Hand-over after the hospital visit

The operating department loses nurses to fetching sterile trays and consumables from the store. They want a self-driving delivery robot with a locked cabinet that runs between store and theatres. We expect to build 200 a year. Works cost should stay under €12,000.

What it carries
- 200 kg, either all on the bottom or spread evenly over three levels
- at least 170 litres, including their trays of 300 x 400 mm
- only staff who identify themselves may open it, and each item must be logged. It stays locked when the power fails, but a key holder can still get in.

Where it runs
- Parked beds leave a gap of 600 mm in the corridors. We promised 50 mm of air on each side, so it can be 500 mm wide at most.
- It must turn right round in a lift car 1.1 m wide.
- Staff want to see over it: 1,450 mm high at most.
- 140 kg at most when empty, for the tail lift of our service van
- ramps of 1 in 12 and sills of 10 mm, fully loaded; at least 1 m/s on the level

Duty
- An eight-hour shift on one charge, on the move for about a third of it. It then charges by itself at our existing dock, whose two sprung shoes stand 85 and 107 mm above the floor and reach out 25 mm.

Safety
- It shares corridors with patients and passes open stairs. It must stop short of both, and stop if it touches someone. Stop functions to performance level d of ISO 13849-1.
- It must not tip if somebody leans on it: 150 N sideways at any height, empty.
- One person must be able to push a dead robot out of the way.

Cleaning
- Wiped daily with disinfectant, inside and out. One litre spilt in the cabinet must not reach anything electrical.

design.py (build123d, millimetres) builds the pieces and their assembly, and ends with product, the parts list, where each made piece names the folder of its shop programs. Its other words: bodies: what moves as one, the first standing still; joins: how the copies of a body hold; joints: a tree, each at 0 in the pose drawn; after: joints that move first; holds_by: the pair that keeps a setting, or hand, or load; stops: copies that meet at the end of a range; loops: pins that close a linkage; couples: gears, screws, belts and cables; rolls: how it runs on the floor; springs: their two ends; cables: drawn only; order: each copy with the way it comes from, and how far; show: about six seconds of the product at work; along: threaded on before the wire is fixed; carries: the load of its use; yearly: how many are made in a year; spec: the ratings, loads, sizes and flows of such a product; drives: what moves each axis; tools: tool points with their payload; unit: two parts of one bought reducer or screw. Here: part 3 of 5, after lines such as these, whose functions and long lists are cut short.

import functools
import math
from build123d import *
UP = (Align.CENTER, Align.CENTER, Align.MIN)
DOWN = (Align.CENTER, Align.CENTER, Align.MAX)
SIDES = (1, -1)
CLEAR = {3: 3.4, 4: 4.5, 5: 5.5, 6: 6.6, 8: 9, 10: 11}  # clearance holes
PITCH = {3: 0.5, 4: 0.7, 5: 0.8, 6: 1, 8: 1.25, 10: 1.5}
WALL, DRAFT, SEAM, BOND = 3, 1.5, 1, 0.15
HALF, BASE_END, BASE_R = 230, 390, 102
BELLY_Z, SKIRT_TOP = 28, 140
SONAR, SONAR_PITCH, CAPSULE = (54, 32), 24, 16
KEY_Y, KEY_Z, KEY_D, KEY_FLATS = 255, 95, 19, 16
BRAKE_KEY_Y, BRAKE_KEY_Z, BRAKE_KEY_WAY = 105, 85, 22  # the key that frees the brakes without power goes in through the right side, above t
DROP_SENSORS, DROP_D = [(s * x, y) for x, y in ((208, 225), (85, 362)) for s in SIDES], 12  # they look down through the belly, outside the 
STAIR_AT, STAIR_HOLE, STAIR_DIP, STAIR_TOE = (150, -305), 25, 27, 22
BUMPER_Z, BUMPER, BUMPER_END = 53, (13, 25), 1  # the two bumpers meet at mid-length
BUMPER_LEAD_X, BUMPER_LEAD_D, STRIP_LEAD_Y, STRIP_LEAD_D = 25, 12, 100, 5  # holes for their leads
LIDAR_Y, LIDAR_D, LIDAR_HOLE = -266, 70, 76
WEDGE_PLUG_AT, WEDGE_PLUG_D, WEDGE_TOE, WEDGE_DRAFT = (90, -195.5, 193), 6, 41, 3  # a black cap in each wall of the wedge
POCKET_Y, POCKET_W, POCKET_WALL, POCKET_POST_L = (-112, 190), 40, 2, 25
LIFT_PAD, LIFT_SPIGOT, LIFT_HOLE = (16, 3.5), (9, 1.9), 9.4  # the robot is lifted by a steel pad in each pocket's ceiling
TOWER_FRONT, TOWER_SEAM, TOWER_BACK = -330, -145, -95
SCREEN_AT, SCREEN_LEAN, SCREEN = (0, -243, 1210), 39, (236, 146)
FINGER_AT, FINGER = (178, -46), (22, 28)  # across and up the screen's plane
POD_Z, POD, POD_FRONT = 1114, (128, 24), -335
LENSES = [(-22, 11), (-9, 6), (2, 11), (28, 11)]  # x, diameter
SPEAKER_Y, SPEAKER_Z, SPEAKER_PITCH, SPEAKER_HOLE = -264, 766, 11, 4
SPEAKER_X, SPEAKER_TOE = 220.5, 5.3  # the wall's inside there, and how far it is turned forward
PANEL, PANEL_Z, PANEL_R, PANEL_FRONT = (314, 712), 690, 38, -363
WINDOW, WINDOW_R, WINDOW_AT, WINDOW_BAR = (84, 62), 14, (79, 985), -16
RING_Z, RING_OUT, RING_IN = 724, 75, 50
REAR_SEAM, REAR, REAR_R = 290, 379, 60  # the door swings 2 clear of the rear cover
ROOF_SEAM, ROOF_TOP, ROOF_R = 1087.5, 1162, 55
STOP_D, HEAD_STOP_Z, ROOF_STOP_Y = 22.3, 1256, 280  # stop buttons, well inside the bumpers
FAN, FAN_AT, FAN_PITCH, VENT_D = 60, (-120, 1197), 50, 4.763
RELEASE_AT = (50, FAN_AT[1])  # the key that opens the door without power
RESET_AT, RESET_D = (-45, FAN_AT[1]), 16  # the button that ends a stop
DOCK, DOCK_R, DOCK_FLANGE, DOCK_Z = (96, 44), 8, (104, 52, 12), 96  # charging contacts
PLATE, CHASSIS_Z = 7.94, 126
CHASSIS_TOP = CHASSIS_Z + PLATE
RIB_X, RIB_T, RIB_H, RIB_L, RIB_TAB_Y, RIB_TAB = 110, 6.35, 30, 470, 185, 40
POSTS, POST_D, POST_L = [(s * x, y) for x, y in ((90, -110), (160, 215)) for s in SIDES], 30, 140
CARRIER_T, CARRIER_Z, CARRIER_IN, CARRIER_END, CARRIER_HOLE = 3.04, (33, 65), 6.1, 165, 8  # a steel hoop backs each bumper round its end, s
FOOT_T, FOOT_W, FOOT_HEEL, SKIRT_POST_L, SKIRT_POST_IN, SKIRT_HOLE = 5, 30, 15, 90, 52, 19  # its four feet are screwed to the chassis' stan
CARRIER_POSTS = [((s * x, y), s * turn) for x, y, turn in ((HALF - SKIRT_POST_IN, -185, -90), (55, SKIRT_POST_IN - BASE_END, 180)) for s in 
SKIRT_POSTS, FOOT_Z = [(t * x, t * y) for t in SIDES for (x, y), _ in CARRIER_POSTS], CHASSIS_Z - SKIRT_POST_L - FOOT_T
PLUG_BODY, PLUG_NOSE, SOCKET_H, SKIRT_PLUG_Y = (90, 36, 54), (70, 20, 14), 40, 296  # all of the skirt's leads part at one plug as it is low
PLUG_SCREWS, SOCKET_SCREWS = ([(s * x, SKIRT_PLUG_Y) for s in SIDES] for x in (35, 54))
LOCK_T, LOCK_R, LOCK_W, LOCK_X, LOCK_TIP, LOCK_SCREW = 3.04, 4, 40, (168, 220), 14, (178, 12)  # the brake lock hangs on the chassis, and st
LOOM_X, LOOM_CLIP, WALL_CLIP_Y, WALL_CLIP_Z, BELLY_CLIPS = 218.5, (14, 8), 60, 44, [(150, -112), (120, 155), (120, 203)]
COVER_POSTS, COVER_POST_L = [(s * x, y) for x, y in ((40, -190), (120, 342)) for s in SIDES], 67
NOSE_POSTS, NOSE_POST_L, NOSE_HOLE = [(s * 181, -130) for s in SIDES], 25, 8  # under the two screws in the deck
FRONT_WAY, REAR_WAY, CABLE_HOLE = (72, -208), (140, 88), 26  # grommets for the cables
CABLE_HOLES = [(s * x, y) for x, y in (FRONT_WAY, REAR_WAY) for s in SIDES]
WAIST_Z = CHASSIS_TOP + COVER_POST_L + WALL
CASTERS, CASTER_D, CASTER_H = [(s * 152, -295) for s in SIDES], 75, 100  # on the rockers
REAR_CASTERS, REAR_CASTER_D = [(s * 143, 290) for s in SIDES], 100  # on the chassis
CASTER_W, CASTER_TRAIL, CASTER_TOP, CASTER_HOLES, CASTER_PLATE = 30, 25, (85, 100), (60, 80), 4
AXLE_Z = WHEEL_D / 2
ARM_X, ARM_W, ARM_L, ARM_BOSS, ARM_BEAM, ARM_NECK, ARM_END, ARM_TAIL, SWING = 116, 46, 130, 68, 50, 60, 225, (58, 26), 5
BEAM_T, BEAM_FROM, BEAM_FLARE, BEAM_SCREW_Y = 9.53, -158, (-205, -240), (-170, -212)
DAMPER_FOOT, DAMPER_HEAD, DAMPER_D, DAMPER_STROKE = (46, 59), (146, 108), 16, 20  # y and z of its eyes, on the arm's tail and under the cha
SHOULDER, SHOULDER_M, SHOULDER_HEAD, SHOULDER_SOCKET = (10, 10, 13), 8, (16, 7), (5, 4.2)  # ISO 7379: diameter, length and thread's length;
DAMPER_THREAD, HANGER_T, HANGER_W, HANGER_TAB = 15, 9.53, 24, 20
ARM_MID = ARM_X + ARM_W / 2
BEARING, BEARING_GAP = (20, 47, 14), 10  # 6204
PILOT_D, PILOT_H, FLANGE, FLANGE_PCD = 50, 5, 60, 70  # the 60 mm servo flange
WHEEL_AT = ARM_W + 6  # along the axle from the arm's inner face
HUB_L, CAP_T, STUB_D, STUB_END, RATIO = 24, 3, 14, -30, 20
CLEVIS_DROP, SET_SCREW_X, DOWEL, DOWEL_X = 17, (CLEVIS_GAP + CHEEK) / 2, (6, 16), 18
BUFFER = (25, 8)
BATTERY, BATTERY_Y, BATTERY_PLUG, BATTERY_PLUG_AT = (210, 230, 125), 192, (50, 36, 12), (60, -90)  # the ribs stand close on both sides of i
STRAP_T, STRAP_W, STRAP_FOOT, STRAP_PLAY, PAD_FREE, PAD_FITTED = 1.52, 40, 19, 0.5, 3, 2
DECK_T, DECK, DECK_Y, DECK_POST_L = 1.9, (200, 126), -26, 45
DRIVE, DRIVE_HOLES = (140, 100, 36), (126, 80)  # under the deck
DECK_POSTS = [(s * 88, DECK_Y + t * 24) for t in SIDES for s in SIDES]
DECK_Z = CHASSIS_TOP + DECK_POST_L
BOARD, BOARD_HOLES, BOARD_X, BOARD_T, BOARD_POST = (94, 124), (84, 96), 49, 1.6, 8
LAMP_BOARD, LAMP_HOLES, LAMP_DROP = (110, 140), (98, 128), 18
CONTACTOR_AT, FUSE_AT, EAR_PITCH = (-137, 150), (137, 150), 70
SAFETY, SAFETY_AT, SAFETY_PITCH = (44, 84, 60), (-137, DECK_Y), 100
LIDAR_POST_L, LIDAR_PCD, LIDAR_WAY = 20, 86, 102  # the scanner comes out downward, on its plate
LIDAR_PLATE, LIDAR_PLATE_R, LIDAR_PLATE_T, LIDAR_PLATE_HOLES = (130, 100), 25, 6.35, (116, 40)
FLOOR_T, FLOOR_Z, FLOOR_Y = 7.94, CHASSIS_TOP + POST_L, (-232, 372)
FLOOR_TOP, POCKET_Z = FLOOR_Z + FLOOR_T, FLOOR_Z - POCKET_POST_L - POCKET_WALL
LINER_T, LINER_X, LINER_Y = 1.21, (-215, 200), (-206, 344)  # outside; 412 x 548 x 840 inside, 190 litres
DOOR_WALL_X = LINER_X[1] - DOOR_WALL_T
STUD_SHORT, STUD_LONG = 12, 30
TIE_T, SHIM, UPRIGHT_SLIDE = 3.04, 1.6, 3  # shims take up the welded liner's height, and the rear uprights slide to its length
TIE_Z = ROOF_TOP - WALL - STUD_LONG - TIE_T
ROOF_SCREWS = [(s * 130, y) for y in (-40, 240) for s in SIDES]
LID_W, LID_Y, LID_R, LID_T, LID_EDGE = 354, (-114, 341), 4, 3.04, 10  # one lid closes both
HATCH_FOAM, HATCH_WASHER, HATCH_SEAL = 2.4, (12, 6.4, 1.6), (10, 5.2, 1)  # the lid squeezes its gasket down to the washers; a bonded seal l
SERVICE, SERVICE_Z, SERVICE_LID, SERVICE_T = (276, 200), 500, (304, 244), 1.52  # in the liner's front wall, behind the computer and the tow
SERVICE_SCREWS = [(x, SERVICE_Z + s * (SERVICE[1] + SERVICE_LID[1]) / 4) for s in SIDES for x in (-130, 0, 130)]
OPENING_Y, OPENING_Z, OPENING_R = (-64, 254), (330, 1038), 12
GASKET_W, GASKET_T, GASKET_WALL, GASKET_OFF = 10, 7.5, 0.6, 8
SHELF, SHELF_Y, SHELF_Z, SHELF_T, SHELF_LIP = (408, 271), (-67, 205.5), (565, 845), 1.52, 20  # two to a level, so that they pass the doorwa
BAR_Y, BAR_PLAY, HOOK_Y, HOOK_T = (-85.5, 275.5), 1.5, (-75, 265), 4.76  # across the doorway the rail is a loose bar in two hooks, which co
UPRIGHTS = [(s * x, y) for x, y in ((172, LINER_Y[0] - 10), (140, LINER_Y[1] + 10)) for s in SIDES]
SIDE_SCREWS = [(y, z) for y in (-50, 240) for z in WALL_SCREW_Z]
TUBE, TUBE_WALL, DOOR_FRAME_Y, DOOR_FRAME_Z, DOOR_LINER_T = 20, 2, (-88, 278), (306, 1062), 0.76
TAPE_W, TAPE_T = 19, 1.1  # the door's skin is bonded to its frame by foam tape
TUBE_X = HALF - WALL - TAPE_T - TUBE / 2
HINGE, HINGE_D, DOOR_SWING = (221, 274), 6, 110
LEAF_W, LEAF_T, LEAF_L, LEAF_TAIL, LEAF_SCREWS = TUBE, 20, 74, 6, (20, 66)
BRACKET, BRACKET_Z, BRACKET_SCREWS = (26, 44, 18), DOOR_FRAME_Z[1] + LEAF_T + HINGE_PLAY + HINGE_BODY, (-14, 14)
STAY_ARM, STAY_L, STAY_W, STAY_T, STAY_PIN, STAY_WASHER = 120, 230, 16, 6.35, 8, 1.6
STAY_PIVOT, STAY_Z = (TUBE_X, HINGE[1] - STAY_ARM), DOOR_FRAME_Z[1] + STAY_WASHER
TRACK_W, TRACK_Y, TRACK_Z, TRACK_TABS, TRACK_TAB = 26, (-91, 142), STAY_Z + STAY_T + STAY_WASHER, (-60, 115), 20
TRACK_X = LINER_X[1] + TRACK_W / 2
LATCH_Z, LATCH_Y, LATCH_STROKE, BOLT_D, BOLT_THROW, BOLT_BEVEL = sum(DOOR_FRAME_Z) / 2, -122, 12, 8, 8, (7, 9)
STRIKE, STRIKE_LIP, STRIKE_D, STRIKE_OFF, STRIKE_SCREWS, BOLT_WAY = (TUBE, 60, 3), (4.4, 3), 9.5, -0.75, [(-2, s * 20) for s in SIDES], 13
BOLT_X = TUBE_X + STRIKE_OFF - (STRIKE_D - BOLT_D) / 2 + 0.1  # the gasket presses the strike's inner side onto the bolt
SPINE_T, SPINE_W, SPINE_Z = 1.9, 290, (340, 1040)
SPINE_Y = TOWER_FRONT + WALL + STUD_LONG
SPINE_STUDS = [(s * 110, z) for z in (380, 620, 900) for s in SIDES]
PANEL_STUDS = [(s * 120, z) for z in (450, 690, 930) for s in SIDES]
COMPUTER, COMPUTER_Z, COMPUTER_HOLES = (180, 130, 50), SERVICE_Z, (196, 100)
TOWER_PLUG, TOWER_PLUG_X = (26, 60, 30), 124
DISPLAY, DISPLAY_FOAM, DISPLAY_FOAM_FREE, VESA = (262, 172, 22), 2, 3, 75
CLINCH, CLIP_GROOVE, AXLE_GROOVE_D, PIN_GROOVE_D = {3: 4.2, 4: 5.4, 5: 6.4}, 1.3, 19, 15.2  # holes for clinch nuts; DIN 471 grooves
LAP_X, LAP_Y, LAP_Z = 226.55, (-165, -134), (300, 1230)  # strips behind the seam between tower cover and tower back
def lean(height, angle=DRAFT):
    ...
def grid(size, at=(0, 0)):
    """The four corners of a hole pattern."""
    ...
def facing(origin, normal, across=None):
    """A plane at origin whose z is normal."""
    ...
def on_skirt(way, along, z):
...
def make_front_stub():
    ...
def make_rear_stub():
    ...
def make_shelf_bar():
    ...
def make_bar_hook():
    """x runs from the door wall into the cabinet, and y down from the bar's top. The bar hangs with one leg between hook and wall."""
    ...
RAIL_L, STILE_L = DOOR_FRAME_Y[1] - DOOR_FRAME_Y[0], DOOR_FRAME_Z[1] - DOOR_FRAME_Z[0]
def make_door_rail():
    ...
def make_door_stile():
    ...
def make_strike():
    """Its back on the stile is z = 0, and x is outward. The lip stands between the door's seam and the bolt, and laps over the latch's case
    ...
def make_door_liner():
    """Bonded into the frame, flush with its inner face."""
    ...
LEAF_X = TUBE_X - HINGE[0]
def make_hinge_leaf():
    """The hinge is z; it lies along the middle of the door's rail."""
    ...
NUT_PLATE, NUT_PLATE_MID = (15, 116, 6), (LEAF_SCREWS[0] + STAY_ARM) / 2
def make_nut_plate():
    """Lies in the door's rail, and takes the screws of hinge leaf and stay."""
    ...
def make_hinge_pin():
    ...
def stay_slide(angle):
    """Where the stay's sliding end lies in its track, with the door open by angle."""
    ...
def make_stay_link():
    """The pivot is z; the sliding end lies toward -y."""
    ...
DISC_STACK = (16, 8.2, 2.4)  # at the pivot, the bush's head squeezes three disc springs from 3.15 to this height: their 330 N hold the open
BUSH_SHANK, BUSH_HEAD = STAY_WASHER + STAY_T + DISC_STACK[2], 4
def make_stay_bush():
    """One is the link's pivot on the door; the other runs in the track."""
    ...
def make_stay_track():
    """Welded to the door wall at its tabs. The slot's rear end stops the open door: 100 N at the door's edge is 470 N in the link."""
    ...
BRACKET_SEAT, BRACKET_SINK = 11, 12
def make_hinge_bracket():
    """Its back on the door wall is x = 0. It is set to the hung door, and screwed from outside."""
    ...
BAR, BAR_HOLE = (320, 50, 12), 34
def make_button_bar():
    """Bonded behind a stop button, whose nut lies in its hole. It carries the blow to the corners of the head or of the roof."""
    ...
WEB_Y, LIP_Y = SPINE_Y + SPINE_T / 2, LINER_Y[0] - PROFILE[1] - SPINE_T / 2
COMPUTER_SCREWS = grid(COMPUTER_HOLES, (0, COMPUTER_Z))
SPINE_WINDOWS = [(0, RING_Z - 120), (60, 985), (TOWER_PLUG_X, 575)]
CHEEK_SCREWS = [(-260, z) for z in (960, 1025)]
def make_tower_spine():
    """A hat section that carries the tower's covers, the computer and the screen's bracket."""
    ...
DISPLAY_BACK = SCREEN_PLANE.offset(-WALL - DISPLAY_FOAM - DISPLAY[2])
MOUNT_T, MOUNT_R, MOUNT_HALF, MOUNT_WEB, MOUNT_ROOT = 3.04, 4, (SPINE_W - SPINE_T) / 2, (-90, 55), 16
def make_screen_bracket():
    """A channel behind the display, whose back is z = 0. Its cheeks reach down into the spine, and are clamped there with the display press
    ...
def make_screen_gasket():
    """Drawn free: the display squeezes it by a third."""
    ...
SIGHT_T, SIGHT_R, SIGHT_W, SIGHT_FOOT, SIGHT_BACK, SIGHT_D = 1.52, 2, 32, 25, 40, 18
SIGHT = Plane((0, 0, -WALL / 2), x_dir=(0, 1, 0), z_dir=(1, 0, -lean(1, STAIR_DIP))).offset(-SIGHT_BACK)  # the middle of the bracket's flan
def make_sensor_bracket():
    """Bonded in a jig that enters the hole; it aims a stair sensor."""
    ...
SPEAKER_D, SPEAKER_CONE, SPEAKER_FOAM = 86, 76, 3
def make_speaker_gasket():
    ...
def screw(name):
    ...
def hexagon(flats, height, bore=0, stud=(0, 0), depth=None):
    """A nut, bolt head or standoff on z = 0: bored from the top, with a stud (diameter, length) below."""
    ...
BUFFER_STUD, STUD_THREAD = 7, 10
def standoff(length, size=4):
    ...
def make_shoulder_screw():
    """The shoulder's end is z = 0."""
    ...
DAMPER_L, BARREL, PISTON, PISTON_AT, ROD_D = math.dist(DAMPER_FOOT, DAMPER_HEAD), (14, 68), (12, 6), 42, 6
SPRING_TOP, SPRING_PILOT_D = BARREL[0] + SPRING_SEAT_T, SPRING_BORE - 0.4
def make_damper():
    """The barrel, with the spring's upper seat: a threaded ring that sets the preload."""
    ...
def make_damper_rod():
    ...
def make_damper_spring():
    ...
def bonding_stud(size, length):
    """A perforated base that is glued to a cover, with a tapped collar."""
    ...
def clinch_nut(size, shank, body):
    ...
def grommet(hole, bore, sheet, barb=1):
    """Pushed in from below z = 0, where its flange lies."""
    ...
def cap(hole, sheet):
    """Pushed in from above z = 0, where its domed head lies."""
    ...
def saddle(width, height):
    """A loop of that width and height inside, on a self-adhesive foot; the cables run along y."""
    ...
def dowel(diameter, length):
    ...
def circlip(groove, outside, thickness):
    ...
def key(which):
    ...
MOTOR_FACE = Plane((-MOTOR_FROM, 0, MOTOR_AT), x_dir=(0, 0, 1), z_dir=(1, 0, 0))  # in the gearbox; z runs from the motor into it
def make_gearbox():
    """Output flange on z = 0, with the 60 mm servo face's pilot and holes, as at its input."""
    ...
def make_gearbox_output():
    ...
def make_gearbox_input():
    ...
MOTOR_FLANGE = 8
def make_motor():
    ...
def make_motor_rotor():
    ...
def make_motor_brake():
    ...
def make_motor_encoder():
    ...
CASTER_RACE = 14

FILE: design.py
CASTER_HUB, REAR_CASTER_HUB = ((0, CASTER_TRAIL, d / 2 - height) for d, height in ((CASTER_D, CASTER_H), (REAR_CASTER_D, CHASSIS_Z)))


def make_caster_plate():
    """Its top is z = 0."""
    with BuildPart() as plate:
        with BuildSketch():
            RectangleRounded(*CASTER_TOP, 8)
            with GridLocations(*CASTER_HOLES, 2, 2):
                Circle(CLEAR[8] / 2, mode=Mode.SUBTRACT)
        extrude(amount=-CASTER_PLATE)
        Cylinder(31, CASTER_RACE, align=DOWN)
        Cylinder(8, CASTER_RACE + 8.1, align=DOWN)
        with Locations((0, 0, -CASTER_RACE - 8.1)):
            Cylinder(14, 3, align=DOWN)
    return plate.part


def caster_fork(hub):
    with BuildPart() as fork:
        with BuildSketch(Plane.YZ):
            with BuildLine():
                Polyline((-22, -CASTER_RACE - 8), (26, -CASTER_RACE - 8), (CASTER_TRAIL + 12, hub[2]), (CASTER_TRAIL + 8, hub[2] - 10), (CASTER_TRAIL - 9, hub[2] - 10), close=True)
            make_face()
        extrude(amount=CASTER_W / 2 + 3.5, both=True)
        Box(CASTER_W + 0.6, 200, 300, mode=Mode.SUBTRACT)
        with Locations((0, 0, -CASTER_RACE - 0.05)):
            Cylinder(33, 8, align=DOWN)
            Cylinder(8.05, 8, align=DOWN, mode=Mode.SUBTRACT)
        with Locations(hub):
            Cylinder(5, CASTER_W + 12, rotation=(0, 90, 0))
    return fork.part


def caster_wheel(diameter):
    with BuildPart() as wheel:
        Cylinder(diameter / 2, CASTER_W)
        fillet(wheel.edges().filter_by(GeomType.CIRCLE), 5)
        Hole(5.05)
    return wheel.part


def block_on_flange(flange, holes, hole, body, radius=3):
    """A box on a flat flange with fixing holes."""
    plate = flat_plate(flange[:2], 4, (0, 0), {hole: holes}, flange[2])
    with BuildPart() as part:
        add(plate)
        with BuildSketch():
            RectangleRounded(*body[:2], radius)
        extrude(amount=body[2])
    return part.part


EAR_T = 4


def make_battery():
    with BuildPart() as battery:
        Box(*BATTERY, align=UP)
        fillet(battery.edges(), 4)
        with Locations((*BATTERY_PLUG_AT, BATTERY[2])):
            Box(*BATTERY_PLUG, align=UP)
        with BuildSketch(Plane.XY.offset(BATTERY[2])):  # two handles, folded flat
            with Locations(*[(s * 62, 0) for s in SIDES]):
                RectangleRounded(50, 120, 12)
            with Locations(*[(s * 67, 0) for s in SIDES]):
                RectangleRounded(40, 100, 4, mode=Mode.SUBTRACT)
        extrude(amount=8)
    return battery.part


def make_servo_drive():
    """Motors and signals plug into its front face, the supply into its rear."""
    case = block_on_flange((*DRIVE[:2], EAR_T), grid(DRIVE_HOLES), CLEAR[4], (DRIVE[0] - 30, DRIVE[1], DRIVE[2] - 6))
    with BuildPart() as drive:
        add(case)
        with Locations((0, 0, DRIVE[2] - 6)), GridLocations(10, 0, 11, 1):
            Box(2.5, DRIVE[1] - 10, 6, align=UP)
    return drive.part


def make_safety_controller():
    return block_on_flange((24, SAFETY_PITCH + 16, EAR_T), [(0, s * SAFETY_PITCH / 2) for s in SIDES], CLEAR[5], SAFETY)


def make_contactor():
    case = block_on_flange((24, EAR_PITCH + 16, EAR_T), [(0, s * EAR_PITCH / 2) for s in SIDES], CLEAR[5], (42, 50, 48), 14)
    with BuildPart() as contactor:
        add(case)
        with GridLocations(0, 24, 1, 2):
            Cylinder(3, 58, align=UP)
    return contactor.part


def make_fuse_holder():
    return block_on_flange((24, EAR_PITCH + 16, EAR_T), [(0, s * EAR_PITCH / 2) for s in SIDES], CLEAR[5], (30, 56, 28))


def make_computer():
    case = block_on_flange((COMPUTER_HOLES[0] + 14, COMPUTER[1], 2), grid(COMPUTER_HOLES), CLEAR[4], (*COMPUTER[:2], COMPUTER[2] - 10))
    with BuildPart() as computer:
        add(case)
        with Locations((0, 0, COMPUTER[2] - 10)), GridLocations(10, 0, 17, 1):
            Box(2.5, COMPUTER[1] - 6, 10, align=UP)
    return computer.part


LIDAR_Z = CHASSIS_Z + LIDAR_POST_L


def make_lidar():
    top = WAIST_Z - LIDAR_Z
    body = turned([(0, 0), (LIDAR_PCD + 12, 0), (LIDAR_PCD + 12, EAR_T), (LIDAR_D, EAR_T), (LIDAR_D, top - 32), (LIDAR_D - 6, top - 2), (LIDAR_D - 10, top), (0, top)])
    with BuildPart() as lidar:
        add(body)
        with Locations(*[(x, y - LIDAR_Y) for x, y in LIDAR_POSTS]):
            Cylinder(CLEAR[4] / 2, 3 * EAR_T, mode=Mode.SUBTRACT)
    return lidar.part


SONAR_BACK = -CUP_DEPTH - CUP_WALL - 7


def make_sonar():
    with BuildPart() as sonar:
        with BuildSketch(Plane.XY.offset(SONAR_BACK)):
            SlotOverall(SONAR_PITCH + CAPSULE + 5, CAPSULE + 5)
        extrude(amount=7)
        with Locations((0, 0, SONAR_BACK)), GridLocations(SONAR_PITCH, 0, 2, 1):
            Cylinder(CAPSULE / 2, -SONAR_BACK - 2, align=UP)
    return sonar.part


DROP_BODY = (22, 14)


def make_drop_sensor():
    """Its shoulder lies on the belly, at z = 0."""
    return turned([(0, 0.5 - WALL), (DROP_D - 0.4, 0.5 - WALL), (DROP_D - 0.4, 0), (DROP_BODY[0], 0), DROP_BODY, (0, DROP_BODY[1])])


STAIR_BODY, STAIR_NOSE = (24, 24, 22), 14


def make_stair_sensor():
    """Its shoulder is z = 0, and it looks along z."""
    with BuildPart() as sensor:
        Box(*STAIR_BODY, align=DOWN)
        fillet(sensor.edges().filter_by(Axis.Z), 3)
        Cylinder(SIGHT_D / 2, STAIR_NOSE, align=UP)
    return sensor.part


PLUG_THREAD = 9

def make_skirt_plug():
    """Stands on the belly; its tapered nose finds the socket as the skirt is raised."""
    body, nose = slab(*PLUG_BODY, 3), slab(*PLUG_NOSE, 3)
    with BuildPart() as plug:
        add([body, Pos(0, 0, PLUG_BODY[2]) * nose])
        chamfer(plug.faces().sort_by(Axis.Z)[-1].edges(), 2.5)
        with Locations(*[(x, 0) for x, _ in PLUG_SCREWS]):
            Cylinder(4 / 2, PLUG_THREAD, align=UP, mode=Mode.SUBTRACT)
    return plug.part


def make_skirt_socket():
    """Its flange on the chassis is z = 0."""
    body = block_on_flange((2 * SOCKET_SCREWS[0][0] + 16, 24, EAR_T), [(x, 0) for x, _ in SOCKET_SCREWS], CLEAR[5], (*PLUG_BODY[:2], SOCKET_H))
    mouth = slab(PLUG_NOSE[0] + 0.6, PLUG_NOSE[1] + 0.6, PLUG_NOSE[2], 3)
    with BuildPart() as socket:
        add(body)
        add(Pos(0, 0, SOCKET_H - PLUG_NOSE[2]) * mouth, mode=Mode.SUBTRACT)
    return socket.part


def make_contact_lug():
    """Its ring lies under z = 0; the barrel is turned away from the bar."""
    with BuildPart() as lug:
        with BuildSketch():
            Circle(5)
            SlotCenterPoint((-LUG_REACH / 2, 0), (0, 0), LUG_BARREL[0])
            Circle(5.3 / 2, mode=Mode.SUBTRACT)
        extrude(amount=-LUG_T)
        with Locations((-LUG_REACH, 0)):
            Cylinder(LUG_BARREL[0] / 2, LUG_BARREL[1], align=DOWN)
    return lug.part


KEY_L = 24


def make_key_barrel():
    barrel = turned([(0, -KEY_L), (KEY_D, -KEY_L), (KEY_D, 0), (KEY_D + 4, 0), (KEY_D + 1, 2.5), (0, 2.5)])
    with BuildPart() as switch:
        add(barrel)
        with GridLocations(KEY_FLATS + KEY_D, 0, 2, 1):
            Box(KEY_D, KEY_D, KEY_L, align=DOWN, mode=Mode.SUBTRACT)
        Box(2, 9, 10, mode=Mode.SUBTRACT)
    return switch.part


def make_reset_button():
    return turned([(0, -KEY_L), (RESET_D, -KEY_L), (RESET_D, 0), (RESET_D + 3, 0), (RESET_D + 2, 2), (12, 2), (12, 3), (0, 3)])


def make_stop_button():
    """For a 22.3 hole; head of 40."""
    return turned([(0, -29), (22, -29), (22, 0), (30, 0), (30, 9), (20, 9), (20, 14), (40, 14), (40, 21), (30, 27), (0, 29)])


def make_display():
    """Its back is z = 0."""
    with BuildPart() as display:
        Box(*DISPLAY, align=UP)
        fillet(display.edges().filter_by(Axis.Z), 6)
        with GridLocations(VESA, VESA, 2, 2):
            Cylinder(4 / 2, 8, align=UP, mode=Mode.SUBTRACT)
    return display.part


def slab(width, height, depth, radius=2):
    with BuildPart() as part:
        with BuildSketch():
            RectangleRounded(width, height, radius)
        extrude(amount=depth)
    return part.part


def make_depth_camera():
    with BuildPart() as camera:
        with BuildSketch():
            SlotOverall(*CAMERA[:2])
        extrude(amount=-CAMERA[2])
        for x, d in LENSES:
            with Locations((x, 0)):
                Cylinder(d / 2 - 0.2, WALL - 0.5, align=UP)
    return camera.part


def flanged(front, back, radius):
    """Two blocks (width, height, depth) that meet at z = 0."""
    with BuildPart() as part:
        for (width, height, depth), way in ((front, 1), (back, -1)):
            with BuildSketch():
                RectangleRounded(width, height, radius)
            extrude(amount=way * depth)
    return part.part


def make_speaker():
    return turned([(0, -24), (40, -24), (40, -13), (SPEAKER_D - 12, -3), (SPEAKER_D, -3), (SPEAKER_D, 0), (SPEAKER_D - 12, 0), (22, -9), (0, -7)])


FAN_T = 15


def make_fan():
    with BuildPart() as fan:
        with BuildSketch():
            RectangleRounded(FAN, FAN, 4)
            Circle(FAN / 2 - 1.5, mode=Mode.SUBTRACT)
            Circle(12)
            with PolarLocations(20, 7):
                Rectangle(20, 2)
            with GridLocations(FAN_PITCH, FAN_PITCH, 2, 2):
                Circle(4.3 / 2, mode=Mode.SUBTRACT)
        extrude(amount=FAN_T)
    return fan.part


LATCH, LATCH_SEAT, BOLT_TIP = (20.5, 60, 30), 15.5, DOOR_FRAME_Y[0] - STRIKE[2] + BOLT_THROW - LATCH_Y


def make_latch():
    """Its back on the door wall is x = 0; the bolt runs along y."""
    with BuildPart() as latch:
        Box(*LATCH, align=(Align.MIN, Align.CENTER, Align.CENTER))
        with Locations(facing((BOLT_X - LINER_X[1], 0, 0), (0, 1, 0))):
            Cylinder(BOLT_D / 2 + 0.05, LATCH[1], align=UP, mode=Mode.SUBTRACT)
            Cylinder(BOLT_D / 2 + 1.1, LATCH_STROKE + 4, align=DOWN, mode=Mode.SUBTRACT)
        with Locations(*[facing((LATCH[0], y - LATCH_Y, z - LATCH_Z), (1, 0, 0)) for y, z in LATCH_SCREWS]):
            CounterBoreHole(5.5 / 2, 9 / 2, LATCH[0] - LATCH_SEAT)
    return latch.part


def make_latch_bolt():
    """A slam bolt: the closing door pushes it back by its bevel, and its spring throws it into the strike. The motor then deadlocks it."""
    blank = turned([(0, -4), (BOLT_D + 2, -4), (BOLT_D + 2, 0), (BOLT_D, 0), (BOLT_D, BOLT_TIP), (0, BOLT_TIP)])
    with BuildPart() as bolt:
        add(blank)
        split(bisect_by=Plane((BOLT_D / 2 - BOLT_BEVEL[0], 0, BOLT_TIP), z_dir=(BOLT_BEVEL[1], 0, BOLT_BEVEL[0])), keep=Keep.BOTTOM)
    return bolt.part


def gasket_bead(inset):
    ring = doorway(GASKET_OFF + GASKET_W - inset) - doorway(GASKET_OFF + inset)
    with BuildPart() as bead:
        extrude(Plane.XY.offset(inset) * ring, amount=GASKET_T - 2 * inset)
        fillet(bead.faces().sort_by(Axis.Z)[-1].edges(), GASKET_W / 2 - inset - 0.2)
    return bead.part


def make_door_gasket():
    """A hollow silicone profile with a vent below, drawn free: the shut door's frame squeezes it by a fifth, with about 15 N in all."""
    profile = gasket_bead(0) - gasket_bead(GASKET_WALL)
    with BuildPart() as gasket:
        add(profile)
        with Locations(facing((sum(OPENING_Y) / 2, OPENING_Z[0] - GASKET_OFF - GASKET_W, GASKET_T / 4), (0, 1, 0))):
            Cylinder(1, 4 * GASKET_WALL, mode=Mode.SUBTRACT)
    return gasket.part


def make_door_tape():
    """All round the door's frame. It gives in shear as the skin grows and shrinks on the aluminium."""
    with BuildPart() as tape:
        with BuildSketch():
            Rectangle(RAIL_L - TUBE + TAPE_W, STILE_L - TUBE + TAPE_W)
            Rectangle(RAIL_L - TUBE - TAPE_W, STILE_L - TUBE - TAPE_W, mode=Mode.SUBTRACT)
        extrude(amount=TAPE_T)
    return tape.part


def make_code_reader():
    flange, case = slab(WINDOW[0] + 14, WINDOW[1] + 12, 2), slab(74, 54, 42)
    with BuildPart() as reader:
        add([flange, case])
    return reader.part


# ---------------------------------------------------------------- assembly

DOWNWARD = Rot(180, 0, 0)
AXLES = [facing((s * ARM_X, 0, AXLE_Z), (s, 0, 0), (0, 1, 0)).location for s in SIDES]  # left, right
MOTORS = [axle * MOTOR_FACE.location for axle in AXLES]
SONAR_PLACES = [on_skirt(*place).location for place in SONARS]
DOCK_PLACE, KEY_PLACE, BRAKE_KEY_PLACE = on_skirt((0, 1), 0, DOCK_Z).location, on_skirt((1, 0), KEY_Y, KEY_Z).location, facing((-LOCK_X[1], BRAKE_KEY_Y, BRAKE_KEY_Z), (-1, 0, 0)).location
CLIP_PLACES = [*[on_skirt((s, 0), t * WALL_CLIP_Y, WALL_CLIP_Z).offset(-WALL).location * Rot(180, 0, 90) for s in SIDES for t in SIDES],
               *[Pos(s * x, y, BELLY_Z + WALL) * Rot(0, 0, 90) for s in SIDES for x, y in BELLY_CLIPS]]
DAMPER_X, DAMPER_WAY = ARM_X - SHOULDER[1] / 2, [0, *((a - b) / DAMPER_L for a, b in zip(DAMPER_FOOT, DAMPER_HEAD))]
DAMPER_PLACES = [facing((s * DAMPER_X, *DAMPER_HEAD), DAMPER_WAY).location for s in SIDES]
SIGHT_PLACES = [hole.offset(WALL).location * Rot(0, 0, s * STAIR_TOE - 90) for hole, s in zip(STAIR_HOLES, SIDES)]
STAIR_PLACES = [place * SIGHT.offset(-SIGHT_T / 2).location for place in SIGHT_PLACES]
STRIKE_PLACE = facing((TUBE_X, DOOR_FRAME_Y[0], LATCH_Z), (0, -1, 0)).location
CONTACT_PLACES = [DOCK_PLACE * Rot(0, 0, turn) * Pos(0, CONTACT_Y, -CONTACT_SUNK) for turn in (0, 180)]
CLEVIS_PLACES = [Pos(s * ARM_MID, -ARM_L, AXLE_Z) * Rot(0, 0, 90 + 90 * s) for s in SIDES]
SPEAKER_PLACES = [facing((s * SPEAKER_X, SPEAKER_Y, SPEAKER_Z), (s, -lean(1, SPEAKER_TOE), 0), (0, 0, 1)).location for s in SIDES]
STOP_PLACES = [facing((0, TOWER_BACK, HEAD_STOP_Z), (0, 1, 0)).location, Pos(0, ROOF_STOP_Y, ROOF_TOP)]
DOOR_PLACE = Plane.YZ.offset(TUBE_X).location * Pos(sum(DOOR_FRAME_Y) / 2, sum(DOOR_FRAME_Z) / 2)
LEAF_PLACES = [Pos(*HINGE, DOOR_FRAME_Z[0] - LEAF_T), Pos(*HINGE, DOOR_FRAME_Z[1])]
PANEL_PLACE, POD_PLACE = PANEL_PLANE.location, Plane.XZ.offset(-POD_FRONT).location * Pos(0, POD_Z)
LAMP_PLACE = PANEL_PLACE * Pos(0, RING_Z - LAMP_DROP, -STUD_SHORT - BOARD_T)
STAY_PLACE = Pos(*STAY_PIVOT, STAY_Z) * Rot(0, 0, math.degrees(math.asin((TRACK_X - TUBE_X) / STAY_L)))
STAY_ENDS = [Pos(*STAY_PIVOT, DOOR_FRAME_Z[1]), Pos(*stay_slide(0), STAY_Z + STAY_T)]
RELEASE_PLACE, RESET_PLACE = (facing((x, TOWER_BACK, z), (0, 1, 0)).location for x, z in (RELEASE_AT, RESET_AT))
CARD_Z, ANTENNAS, SADDLES, CLIPS = 850, [(s * 188, FAN_AT[1]) for s in SIDES], [(s * 82, z) for z in (750, 870) for s in SIDES], [(0, -50), (0, 200)]


def level(part, places, z, turn=Location()):
    return [Pos(x, y, z) * turn * part for x, y in places]


def on_wall(part, places, y, way):
    """At (x, z) on a wall across the robot, with its z along way."""
    return [facing((x, y, z), (0, way, 0)).location * part for x, z in places]


def on_side(part, places, x, way):
    return [facing((x, y, z), (way, 0, 0)).location * part for y, z in places]


def under_shelves(part, x, way, *places):
    """On the side wall at x, on each level: the part's y runs along way, into the cabinet, and its z downward."""
    return [facing((x, y, z - SHELF_LIP), (0, 0, -1), (0, way, 0)).location * part for z in SHELF_Z for y in places]


def within(frames, part, *places):
    return [frame * place * part for frame in frames for place in places or [Location()]]


SCREWS = {"Caster screw": "ISO7380 M8x12", "Post screw": "ISO4762 M8x20", "Clevis screw": "ISO4762 M6x75", "Gearbox screw": "ISO4762 M5x50", "Motor screw": "ISO4762 M5x16",
          "Wheel screw": "ISO7380 M8x16", "Skirt screw": "ISO7380 M10x20", "Cover screw": "ISO7380 M4x10", "Nose screw": "ISO7380 M4x16", "Scanner screw": "ISO7380 M4x10",
          "Drive screw": "ISO7380 M4x10", "Deck screw": "ISO7380 M4x8", "Board screw": "ISO7380 M3x8", "Strap screw": "ISO7380 M5x8", "Ear screw": "ISO7380 M5x10",
          "Contact screw": "ISO7380 M4x10", "Floor screw": "ISO10642 M8x25", "Upright screw": "ISO4762 M6x20", "Tie screw": "ISO4762 M6x16", "Pocket screw": "ISO10642 M6x12",
          "Hatch screw": "ISO7380 M5x16", "Roof screw": "ISO7380 M5x12", "Side screw": "ISO7380 M5x10", "Rear screw": "ISO7380 M5x30", "Tower screw": "ISO7380 M5x30",
          "Latch screw": "ISO7380 M4x20", "Hinge screw": "ISO7380 M5x16", "Leaf screw": "ISO7380 M4x30", "Spine screw": "ISO7380 M5x10", "Panel screw": "ISO7380 M5x12",
          "Lamp screw": "ISO7380 M3x8", "Computer screw": "ISO7380 M4x8", "Display screw": "ISO7380 M4x10", "Fan screw": "ISO7380 M4x25",
          "Stay pivot screw": "ISO7380 M5x25", "Stay slide screw": "ISO7380 M5x20", "Beam screw": "ISO7380 M8x60", "Scanner plate screw": "ISO7380 M4x12",
          "Lug screw": "ISO7380 M5x8", "Service screw": "ISO7380 M4x6", "Cheek screw": "ISO7380 M5x10", "Lock screw": "ISO7380 M5x10", "Socket screw": "ISO7380 M5x10",
          "Plug screw": "ISO7380 M4x10", "Strike screw": "ISO10642 M3x6"}

if __name__ == "__main__":
    S = {name: screw(size) for name, size in SCREWS.items()}
    bore, outside, width = BEARING
    inner_ring, outer_ring = sleeve(28.6, bore, width), sleeve(outside, 29.2, width)
    rib, bumper, rail, stile, hinge_pin = make_chassis_rib(), make_bumper(), make_door_rail(), make_door_stile(), make_hinge_pin()
    hanger, carrier, foot, shoulder_screw = make_damper_hanger(), make_bumper_carrier(), make_carrier_foot(), make_shoulder_screw()
    key_barrel, key_nut = make_key_barrel(), Pos(0, 0, -WALL - 3) * hexagon(23, 3, KEY_D)
    short_stud, long_stud, pocket, beam, lap = bonding_stud(5, STUD_SHORT), bonding_stud(5, STUD_LONG), make_screw_pocket(), make_caster_beam(), make_seam_strip()
    caster_plate, m4_nut, m5_nut, pin_at = make_caster_plate(), clinch_nut(4, CLINCH[4], 7.9), clinch_nut(5, CLINCH[5], 8.7), Pos(-ARM_L, 0, (ARM_W - CLEVIS_W) / 2)
    assembly = Compound(children=[
        Pos(0, 0, CHASSIS_Z) * make_chassis_plate(),  # Chassis plate-1
        *[Plane.YZ.offset(s * RIB_X - RIB_T / 2).location * Pos(0, CHASSIS_TOP) * rib for s in SIDES],  # Chassis rib
        *[Plane.YZ.offset(x).location * Pos(*DAMPER_HEAD) * hanger for x in (ARM_X, -ARM_X - HANGER_T)],  # Damper hanger
        *level(caster_plate, CASTERS, CASTER_H),  # Caster plate
        *level(caster_fork(CASTER_HUB), CASTERS, CASTER_H),  # Caster fork
        *level(caster_wheel(CASTER_D), CASTERS, CASTER_H, Pos(*CASTER_HUB) * Rot(0, 90, 0)),  # Caster wheel
        *level(caster_plate, REAR_CASTERS, CHASSIS_Z),  # Rear caster plate
        *level(caster_fork(REAR_CASTER_HUB), REAR_CASTERS, CHASSIS_Z),  # Rear caster fork
        *level(caster_wheel(REAR_CASTER_D), REAR_CASTERS, CHASSIS_Z, Pos(*REAR_CASTER_HUB) * Rot(0, 90, 0)),  # Rear caster wheel
        *[Pos(x, y, z - CASTER_PLATE) * DOWNWARD * S["Caster screw"] for places, z in ((CASTER_SCREWS, CASTER_H), (REAR_CASTER_SCREWS, CHASSIS_Z)) for x, y in places],  # Caster screw
        *level(turned([(0, -BUFFER[1]), (BUFFER[0], -BUFFER[1]), (BUFFER[0], 0), (6, 0), (6, BUFFER_STUD), (0, BUFFER_STUD)]), BUFFERS, CHASSIS_Z),  # Buffer
        *level(grommet(CABLE_HOLE, CABLE_HOLE - 5, PLATE), CABLE_HOLES, CHASSIS_Z),  # Chassis grommet
        *level(make_post(), POSTS, CHASSIS_TOP),  # Post
        *level(S["Post screw"], POSTS, CHASSIS_Z, DOWNWARD),  # Post screw
        *within(AXLES, make_swing_arm()),  # Swing arm
        *[Pos(0, 0, CASTER_H) * turn * beam for turn in (Location(), Pos(0, 0, BEAM_T) * Rot(0, 180, 0))],  # Caster beam
        *level(S["Beam screw"], BEAM_SCREWS, AXLE_Z - ARM_BEAM / 2, DOWNWARD),  # Beam screw
        *within(AXLES, make_pivot_bush(), Pos(-ARM_L, 0, 0), Pos(-ARM_L, 0, ARM_W) * DOWNWARD),  # Pivot bush
        *within(CLEVIS_PLACES, make_clevis()),  # Clevis
        *level(dowel(*DOWEL), DOWELS, CHASSIS_TOP - DOWEL[1]),  # Clevis dowel
        *level(S["Clevis screw"], PIVOT_SCREWS, AXLE_Z - CLEVIS_DROP, DOWNWARD),  # Clevis screw
        *within(AXLES, make_pivot_pin(), pin_at),  # Pivot pin
        *within(AXLES, circlip(PIN_GROOVE_D, 19.6, 1), pin_at * Pos(0, 0, PIN_GROOVE + 0.1)),  # Pivot ring
        *within(CLEVIS_PLACES, turned([(0, -10), (3.5, -10), (5, -9.2), (5, 0), (0, 0)]), Pos(SET_SCREW_X, 0, -PIN_OUTSIDE[1][0] / 2 - 10) * DOWNWARD),  # Pivot set screw
        *within(AXLES, outer_ring, *[Pos(0, 0, z) for z in BEARING_AT]),  # Bearing outer ring
        *within(AXLES, inner_ring, *[Pos(0, 0, z) for z in BEARING_AT]),  # Bearing inner ring
        *within(AXLES, make_outer_spacer(), Pos(0, 0, PILOT_H + width)),  # Outer spacer
        *within(AXLES, make_inner_spacer(), Pos(0, 0, PILOT_H + width)),  # Inner spacer
        *within(AXLES, make_axle()),  # Axle
        *within(AXLES, circlip(AXLE_GROOVE_D, 24.2, CLIP_T), Pos(0, 0, PILOT_H - CLIP_T)),  # Axle ring
        *within(AXLES, key("stub"), key_seat("stub")[0].location),  # Gearbox key
        *within(AXLES, key("wheel"), key_seat("wheel")[0].location),  # Wheel key
        *within(AXLES, make_wheel_hub(), Pos(0, 0, WHEEL_AT)),  # Wheel hub
        *within(AXLES, make_tyre(), Pos(0, 0, WHEEL_AT)),  # Tyre
        *within(AXLES, make_wheel_cap(), Pos(0, 0, WHEEL_AT + HUB_L)),  # Wheel cap
        *within(AXLES, S["Wheel screw"], Pos(0, 0, WHEEL_AT + HUB_L + CAP_T)),  # Wheel screw
        *within(AXLES, make_gearbox()),  # Gearbox
        *within(AXLES, make_gearbox_output()),  # Gearbox output
        *within(MOTORS, make_gearbox_input()),  # Gearbox input
        *within(AXLES, S["Gearbox screw"], *[Pos(x, y, ARM_W - SCREW_SINK) for x, y in FLANGE_HOLES]),  # Gearbox screw
        *within(MOTORS, make_motor()),  # Motor
        *within(MOTORS, make_motor_rotor()),  # Motor rotor
        *within(MOTORS, make_motor_brake()),  # Motor brake
        *within(MOTORS, make_motor_encoder()),  # Motor encoder
        *within(MOTORS, S["Motor screw"], *[Pos(x, y, -MOTOR_FLANGE) * DOWNWARD for x, y in FLANGE_HOLES]),  # Motor screw
        *within(DAMPER_PLACES, make_damper()),  # Damper
        *within(DAMPER_PLACES, make_damper_rod()),  # Damper rod
        *within(DAMPER_PLACES, make_damper_spring(), Pos(0, 0, SPRING_TOP)),  # Damper spring
        *[bolt for s in SIDES for bolt in on_side(shoulder_screw, (DAMPER_HEAD, DAMPER_FOOT), s * ARM_X, -s)],  # Damper screw
        Pos(0, BATTERY_Y, CHASSIS_TOP) * make_battery(),  # Battery-1
        Pos(0, BATTERY_Y, CHASSIS_TOP) * make_battery_strap(),  # Battery strap-1
        Pos(0, BATTERY_Y, CHASSIS_TOP + STRAP_H) * make_battery_pad(),  # Battery pad-1
        *level(S["Strap screw"], STRAP_SCREWS, CHASSIS_TOP + STRAP_T),  # Strap screw
        Pos(*CONTACTOR_AT, CHASSIS_TOP) * make_contactor(),  # Contactor-1
        Pos(*FUSE_AT, CHASSIS_TOP) * make_fuse_holder(),  # Main fuse-1
        Pos(*SAFETY_AT, CHASSIS_TOP) * make_safety_controller(),  # Safety controller-1
        *level(S["Ear screw"], EAR_SCREWS, CHASSIS_TOP + EAR_T),  # Ear screw
        Pos(0, DECK_Y, CHASSIS_TOP) * make_servo_drive(),  # Servo drive-1
        *level(S["Drive screw"], DRIVE_SCREWS, CHASSIS_TOP + EAR_T),  # Drive screw
        *level(standoff(DECK_POST_L), DECK_POSTS, CHASSIS_TOP),  # Deck standoff
        Pos(0, 0, DECK_Z) * make_board_deck(),  # Board deck-1
        *level(S["Deck screw"], DECK_POSTS, DECK_Z + DECK_T),  # Deck screw
        *level(sleeve(CLINCH[3], 3, BOARD_POST), BOARD_POSTS, DECK_Z),  # Board standoff
        Pos(BOARD_X, DECK_Y, BOARD_Z) * make_power_board(),  # Power board-1
        Pos(-BOARD_X, DECK_Y, BOARD_Z) * make_control_board(),  # Control board-1
        *level(S["Board screw"], BOARD_POSTS, BOARD_Z + BOARD_T),  # Board screw
        Pos(0, 0, CHASSIS_Z - LIDAR_PLATE_T) * make_scanner_plate(),  # Scanner plate-1
        *level(S["Scanner plate screw"], LIDAR_PLATE_SCREWS, CHASSIS_Z - LIDAR_PLATE_T, DOWNWARD),  # Scanner plate screw
        *level(standoff(LIDAR_POST_L), LIDAR_POSTS, CHASSIS_Z),  # Scanner standoff
        Pos(0, LIDAR_Y, LIDAR_Z) * make_lidar(),  # Laser scanner-1
        *level(S["Scanner screw"], LIDAR_POSTS, LIDAR_Z + EAR_T),  # Scanner screw
        *level(standoff(SKIRT_POST_L, 10), SKIRT_POSTS, CHASSIS_Z, DOWNWARD),  # Skirt standoff
        Location() * make_skirt(),  # Skirt-1
        *[Rot(0, 0, end) * carrier for end in (0, 180)],  # Bumper carrier
        *[Rot(0, 0, end) * Pos(*at, FOOT_Z) * Rot(0, 0, turn) * foot for end in (0, 180) for at, turn in CARRIER_POSTS],  # Carrier foot
        *[ring for s in (-1, 1) for ring in on_wall(grommet(CARRIER_HOLE, 4, CARRIER_T, 0.6), [(BUMPER_LEAD_X, BUMPER_Z)], s * (BASE_END - CARRIER_IN - CARRIER_T), s)],  # Carrier grommet
        *level(S["Skirt screw"], SKIRT_POSTS, FOOT_Z, DOWNWARD),  # Skirt screw
        Pos(0, SKIRT_PLUG_Y, BELLY_Z + WALL) * make_skirt_plug(),  # Skirt plug-1
        *level(S["Plug screw"], PLUG_SCREWS, BELLY_Z, DOWNWARD),  # Plug screw
        Pos(0, SKIRT_PLUG_Y, CHASSIS_Z) * DOWNWARD * make_skirt_socket(),  # Skirt socket-1
        *level(S["Socket screw"], SOCKET_SCREWS, CHASSIS_Z - EAR_T, DOWNWARD),  # Socket screw
        *within(CLIP_PLACES, saddle(*LOOM_CLIP)),  # Loom clip
        *within(SONAR_PLACES, make_sonar_cup()),  # Sonar cup
        *within(SONAR_PLACES, make_sonar()),  # Sonar
        *level(make_drop_sensor(), DROP_SENSORS, BELLY_Z + WALL),  # Drop sensor
        *[Rot(0, 0, turn) * bumper for turn in (0, 180)],  # Bumper
        KEY_PLACE * key_barrel,  # Key switch-1
        KEY_PLACE * key_nut,  # Key switch nut-1
        Pos(0, BRAKE_KEY_Y, CHASSIS_Z) * Rot(0, 0, 180) * make_lock_bracket(),  # Lock bracket-1
        *level(S["Lock screw"], LOCK_SCREWS, CHASSIS_Z - LOCK_T, DOWNWARD),  # Lock screw
        BRAKE_KEY_PLACE * key_barrel,  # Brake lock-1
        BRAKE_KEY_PLACE * Pos(0, 0, WALL - LOCK_T) * key_nut,  # Brake lock nut-1
        DOCK_PLACE * make_contact_block(),  # Contact block-1
        *within(CONTACT_PLACES, make_charging_contact()),  # Charging contact
        *within([DOCK_PLACE], S["Contact screw"], *[Pos(x, y, -BLOCK_BACK) * DOWNWARD for x, y in CONTACT_SCREWS]),  # Contact screw
        *within(CONTACT_PLACES, make_contact_lug(), Pos(LUG_X, 0)),  # Contact lug
        *within(CONTACT_PLACES, sleeve(10, 5.3, 0.5), Pos(LUG_X, 0, -LUG_T - 0.5)),  # Lug washer
        *within(CONTACT_PLACES, S["Lug screw"], Pos(LUG_X, 0, -LUG_T - 0.5) * DOWNWARD),  # Lug screw
        *level(standoff(COVER_POST_L), COVER_POSTS, CHASSIS_TOP),  # Cover standoff

        *level(standoff(NOSE_POST_L), NOSE_POSTS, CHASSIS_TOP),  # Nose standoff
        Location() * make_base_cover(),  # Base cover-1
        *level(grommet(NOSE_HOLE, 4.2, 3.6, 0.6), NOSE_POSTS, CHASSIS_TOP + NOSE_POST_L + 2),  # Nose grommet
        *level(S["Nose screw"], NOSE_POSTS, CHASSIS_TOP + NOSE_POST_L + 7.6),  # Nose screw
        *level(S["Cover screw"], COVER_POSTS, WAIST_Z),  # Cover screw
        *within([wall.location for wall in WEDGE_PLUGS], cap(WEDGE_PLUG_D, WALL)),  # Wedge cap
        Location() * make_light_strip(),  # Light strip-1
        Pos(0, 0, FLOOR_Z) * make_cabinet_floor(),  # Cabinet floor-1
        *level(S["Floor screw"], POSTS, FLOOR_TOP),  # Floor screw
        *level(make_upright(), UPRIGHTS, FLOOR_TOP),  # Upright
        *level(S["Upright screw"], UPRIGHT_SCREWS, FLOOR_Z, DOWNWARD),  # Upright screw
        *level(standoff(POCKET_POST_L, 6), POCKET_POSTS, FLOOR_Z, DOWNWARD),  # Pocket standoff
        Location() * make_under_tray(),  # Under tray-1
        *[Pos(x, y, POCKET_Z) * Rot(0, 0, 0 if x > 0 else 180) * pocket for x, y in POCKET_POSTS],  # Screw pocket
        *level(make_lift_pad(), POCKET_POSTS, POCKET_Z - LIFT_PAD[1], DOWNWARD),  # Lift pad
        *level(S["Pocket screw"], POCKET_POSTS, POCKET_Z - LIFT_PAD[1], DOWNWARD),  # Pocket screw
        Pos(0, 0, FLOOR_TOP) * make_liner_floor(),  # Liner floor-1
        Pos(0, 0, LINER_Z[1]) * make_liner_ceiling(),  # Liner ceiling-1
        Location() * make_liner_wall(),  # Liner wall-1
        *on_wall(m4_nut, SERVICE_SCREWS, LINER_Y[0], -1),  # Service nut
        Plane.XZ.offset(-LINER_Y[0] - LINER_T - SERVICE_T).location * make_service_lid(),  # Service lid-1
        *on_wall(S["Service screw"], SERVICE_SCREWS, LINER_Y[0] + LINER_T + SERVICE_T, 1),  # Service screw
        *under_shelves(make_shelf_rail(), LINER_X[0] + LINER_T, 1, sum(RAIL_Y) / 2),  # Shelf rail
        *under_shelves(make_front_stub(), DOOR_WALL_X, -1, sum(FRONT_STUB_Y) / 2),  # Front stub
        *under_shelves(make_rear_stub(), DOOR_WALL_X, -1, sum(REAR_STUB_Y) / 2),  # Rear stub
        *under_shelves(Plane.YZ.location * make_bar_hook(), DOOR_WALL_X, -1, *HOOK_Y),  # Bar hook
        *under_shelves(make_shelf_bar(), DOOR_WALL_X, -1, sum(BAR_Y) / 2),  # Shelf bar
        *within([Pos((LINER_X[0] + LINER_T + DOOR_WALL_X) / 2, y, z) for z in SHELF_Z for y in SHELF_Y], make_shelf()),  # Shelf
        Plane.YZ.offset(DOOR_WALL_X).location * make_door_wall(),  # Door wall-1
        *on_side(m4_nut, LATCH_SCREWS, DOOR_WALL_X, -1),  # Latch nut
        *on_side(m5_nut, HINGE_SCREWS, DOOR_WALL_X, -1),  # Hinge nut
        Pos(0, 0, LID_Z - HATCH_FOAM) * make_hatch_gasket(),  # Hatch gasket-1
        *level(sleeve(*HATCH_WASHER), HATCH_SCREWS, LINER_Z[0]),  # Hatch washer
        Pos(0, 0, LID_Z) * make_hatch_lid(),  # Hatch lid-1
        *level(sleeve(*HATCH_SEAL), HATCH_SCREWS, LID_Z + LID_T),  # Hatch seal
        *level(S["Hatch screw"], HATCH_SCREWS, LID_Z + LID_T + HATCH_SEAL[2]),  # Hatch screw
        *level(saddle(14, 14), CLIPS, TIE_Z - SHIM),  # Cable clip
        *level(sleeve(12, 6.4, SHIM), ROOF_SCREWS, TIE_Z - SHIM),  # Ceiling shim
        Pos(0, 0, TIE_Z) * make_roof_tie(),  # Roof tie-1
        *level(S["Tie screw"], UPRIGHT_SCREWS, TIE_Z + TIE_T),  # Tie screw
        Plane.YZ.offset(LINER_X[1]).location * make_door_gasket(),  # Door gasket-1
        Pos(LINER_X[1], LATCH_Y, LATCH_Z) * make_latch(),  # Latch-1
        facing((BOLT_X, LATCH_Y, LATCH_Z), (0, 1, 0)).location * make_latch_bolt(),  # Latch bolt-1
        *on_side(S["Latch screw"], LATCH_SCREWS, LINER_X[1] + LATCH_SEAT, 1),  # Latch screw
        *[place * hinge_pin for place in (Pos(*HINGE, FLOOR_TOP), Pos(*HINGE, BRACKET_Z) * DOWNWARD)],  # Hinge pin
        Pos(LINER_X[1], HINGE[1], BRACKET_Z) * make_hinge_bracket(),  # Hinge bracket-1
        *on_side(S["Hinge screw"], HINGE_SCREWS, LINER_X[1] + BRACKET_SEAT, 1),  # Hinge screw
        *[DOOR_PLACE * Rot(0, 0, turn) * Pos(0, (STILE_L - TUBE) / 2) * rail for turn in (180, 0)],  # Door rail
        *[DOOR_PLACE * Rot(0, 0, turn) * Pos(0, (RAIL_L - TUBE) / 2) * stile for turn in (90, 270)],  # Door stile
        STRIKE_PLACE * make_strike(),  # Strike-1
        *within([STRIKE_PLACE], S["Strike screw"], *[Pos(x, y, STRIKE[2]) for x, y in STRIKE_SCREWS]),  # Strike screw
        DOOR_PLACE * Pos(0, 0, -TUBE / 2) * DOWNWARD * make_door_liner(),  # Door liner-1
        DOOR_PLACE * Pos(0, 0, TUBE / 2) * make_door_tape(),  # Door tape-1
        Plane.YZ.offset(HALF - WALL).location * make_door_skin(),  # Door skin-1
        *within(LEAF_PLACES, make_hinge_leaf()),  # Hinge leaf
        *[Pos(TUBE_X, HINGE[1] - NUT_PLATE_MID, z) * make_nut_plate() for z in (DOOR_FRAME_Z[0] + TUBE_WALL, DOOR_FRAME_Z[1] - TUBE_WALL - NUT_PLATE[2])],  # Nut plate
        *[place * Pos(LEAF_X, -y) * turn * S["Leaf screw"] for place, turn in zip(LEAF_PLACES, (DOWNWARD, Pos(0, 0, LEAF_T))) for y in LEAF_SCREWS],  # Leaf screw
        Pos(0, 0, TRACK_Z) * make_stay_track(),  # Stay track-1
        STAY_ENDS[0] * sleeve(16, 8.4, STAY_WASHER),  # Stay washer-1
        STAY_PLACE * make_stay_link(),  # Stay link-1
        Pos(*STAY_PIVOT, STAY_Z + STAY_T) * sleeve(*DISC_STACK),  # Stay friction washer-1
        *within(STAY_ENDS, make_stay_bush()),  # Stay bush
        STAY_ENDS[0] * Pos(0, 0, BUSH_SHANK + BUSH_HEAD) * S["Stay pivot screw"],  # Stay pivot screw-1
        STAY_ENDS[1] * Pos(0, 0, BUSH_SHANK + BUSH_HEAD) * S["Stay slide screw"],  # Stay slide screw-1
        Plane.YZ.offset(-HALF).location * make_side_panel(),  # Side panel-1
        *on_side(short_stud, SIDE_SCREWS, WALL - HALF, 1),  # Side stud
        *on_side(S["Side screw"], SIDE_SCREWS, LINER_X[0] + LINER_T, 1),  # Side screw
        Location() * make_rear_cover(),  # Rear cover-1
        *on_wall(short_stud, REAR_SCREWS, REAR - WALL, -1),  # Rear stud
        *on_wall(S["Rear screw"], REAR_SCREWS, LINER_Y[1] - LINER_T, -1),  # Rear screw
        Location() * make_roof(),  # Roof-1
        *level(long_stud, ROOF_SCREWS, ROOF_TOP - WALL, DOWNWARD),  # Roof stud
        *level(S["Roof screw"], ROOF_SCREWS, LINER_Z[1], DOWNWARD),  # Roof screw
        Location() * make_tower_cover(),  # Tower cover-1
        *[Plane.YZ.offset(x).location * lap for x in (LAP_X - WALL, -LAP_X)],  # Seam strip
        Location() * make_scanner_hood(),  # Scanner hood-1
        *within(SIGHT_PLACES, make_sensor_bracket()),  # Sensor bracket
        *within(STAIR_PLACES, make_stair_sensor()),  # Stair sensor
        *within(STAIR_PLACES, hexagon(24, 4, SIGHT_D), Pos(0, 0, SIGHT_T)),  # Stair sensor nut
        Location() * make_silver_frame(),  # Silver frame-1
        PANEL_PLACE * make_front_panel(),  # Front panel-1
        PANEL_PLACE * Pos(0, RING_Z, WALL - RING_T) * make_ring_lens(),  # Ring lens-1
        PANEL_PLACE * Pos(*WINDOW_AT) * make_window_bezel(),  # Window bezel-1
        PANEL_PLACE * Pos(*WINDOW_AT) * make_lamp_pane(),  # Lamp pane-1
        PANEL_PLACE * Pos(*WINDOW_AT) * make_reader_pane(),  # Reader pane-1
        PANEL_PLACE * Pos(*WINDOW_AT) * DOWNWARD * make_code_reader(),  # Code reader-1
        PANEL_PLACE * Pos(0, CARD_Z) * DOWNWARD * slab(60, 40, 6),  # Card reader-1
        *on_wall(long_stud, PANEL_STUDS, PANEL_FRONT + WALL, 1),  # Panel stud
        *on_wall(S["Panel screw"], PANEL_STUDS, TOWER_FRONT + WALL, 1),  # Panel screw
        *on_wall(bonding_stud(3, STUD_SHORT), grid(LAMP_HOLES, (0, RING_Z - LAMP_DROP)), PANEL_FRONT + WALL, 1),  # Lamp stud
        LAMP_PLACE * make_lamp_board(),  # Lamp board-1
        *within([LAMP_PLACE], S["Lamp screw"], *[Pos(x, y) * DOWNWARD for x, y in grid(LAMP_HOLES)]),  # Lamp screw
        POD_PLACE * make_camera_pod(),  # Camera pod-1
        POD_PLACE * Pos(0, 0, -WALL) * make_depth_camera(),  # Depth camera-1
        FINGER_PLANE.offset(-WALL).location * flanged((*FINGER, WALL), (FINGER[0] + 5, FINGER[1] + 8, 14), 2.5),  # Fingerprint reader-1
        SCREEN_PLANE.offset(-WALL).location * make_screen_gasket(),  # Screen gasket-1
        DISPLAY_BACK.location * make_display(),  # Display-1
        DISPLAY_BACK.offset(DISPLAY[2]).location * slab(SCREEN[0] - 1, SCREEN[1] - 1, 3.5, 2.5),  # Display glass-1
        *within(SPEAKER_PLACES, make_speaker_gasket(), Pos(0, 0, -SPEAKER_FOAM)),  # Speaker gasket
        *within(SPEAKER_PLACES, make_speaker(), Pos(0, 0, -SPEAKER_FOAM)),  # Speaker
        *on_wall(long_stud, SPINE_STUDS, TOWER_FRONT + WALL, 1),  # Spine stud
        Location() * make_tower_spine(),  # Tower spine-1
        *on_wall(m5_nut, FRONT_SCREWS, LIP_Y - SPINE_T / 2, -1),  # Spine nut
        *[nut for s in SIDES for nut in on_side(m5_nut, CHEEK_SCREWS, s * (MOUNT_HALF + SPINE_T), s)],  # Cheek nut
        *on_wall(m4_nut, COMPUTER_SCREWS, SPINE_Y, -1),  # Computer nut
        *on_wall(grommet(CABLE_HOLE, CABLE_HOLE - 5, SPINE_T), SPINE_WINDOWS, SPINE_Y, 1),  # Spine grommet
        *on_wall(saddle(52, 40), SADDLES, SPINE_Y + SPINE_T, 1),  # Wire saddle
        *on_wall(make_computer(), [(0, COMPUTER_Z)], SPINE_Y + SPINE_T, 1),  # Computer
        *on_wall(S["Computer screw"], COMPUTER_SCREWS, SPINE_Y + SPINE_T + 2, 1),  # Computer screw
        *on_wall(slab(*TOWER_PLUG), [(s * TOWER_PLUG_X, COMPUTER_Z) for s in SIDES], SPINE_Y + SPINE_T, 1),  # Tower plug
        *on_wall(S["Spine screw"], SPINE_STUDS, SPINE_Y + SPINE_T, 1),  # Spine screw
        DISPLAY_BACK.location * make_screen_bracket(),  # Screen bracket-1
        *within([DISPLAY_BACK.location], S["Display screw"], *[Pos(x, y, -MOUNT_T) * DOWNWARD for x, y in grid((VESA, VESA))]),  # Display screw
        *[bolt for s in SIDES for bolt in on_side(S["Cheek screw"], CHEEK_SCREWS, s * (MOUNT_HALF - MOUNT_T), -s)],  # Cheek screw
        Location() * make_tower_back(),  # Tower back-1
        *on_wall(make_fan(), [FAN_AT], TOWER_BACK - WALL, -1),  # Fan
        *on_wall(S["Fan screw"], grid((FAN_PITCH, FAN_PITCH), FAN_AT), TOWER_BACK, 1),  # Fan screw
        *on_wall(hexagon(7, 5, 4), grid((FAN_PITCH, FAN_PITCH), FAN_AT), TOWER_BACK - WALL - FAN_T, -1),  # Fan nut
        *on_wall(slab(50, 20, 1.5), ANTENNAS, TOWER_BACK - WALL, -1),  # Antenna
        *within(STOP_PLACES, make_stop_button()),  # Stop button
        *within(STOP_PLACES, sleeve(29, 22, 5), Pos(0, 0, -WALL - 5)),  # Stop button nut
        *within(STOP_PLACES, make_button_bar(), Pos(0, 0, -WALL - BAR[2])),  # Button bar
        RELEASE_PLACE * key_barrel,  # Release lock-1
        RELEASE_PLACE * key_nut,  # Release lock nut-1
        RESET_PLACE * make_reset_button(),  # Reset button-1
        RESET_PLACE * Pos(0, 0, -WALL - 3) * hexagon(19, 3, RESET_D),  # Reset button nut-1
        *on_wall(S["Tower screw"], FRONT_SCREWS, LINER_Y[0] + LINER_T, 1),  # Tower screw
    ])


# ---------------------------------------------------------------- the product

def some(name, count, side=0):
    """The first count copies; with side = 1, the next as many."""
    return [f"{name}-{side * count + k + 1}" for k in range(count)]


def thread(male, d, start, end, pitch=None):
    return {"male": male, "d": d, "pitch": pitch or PITCH[d], "from": list(start), "to": list(end)}


def bought(name, finish, grams, material="steel", **more):
    return {"bought": name, "finish": finish, "grams": grams, "material": material, **more}
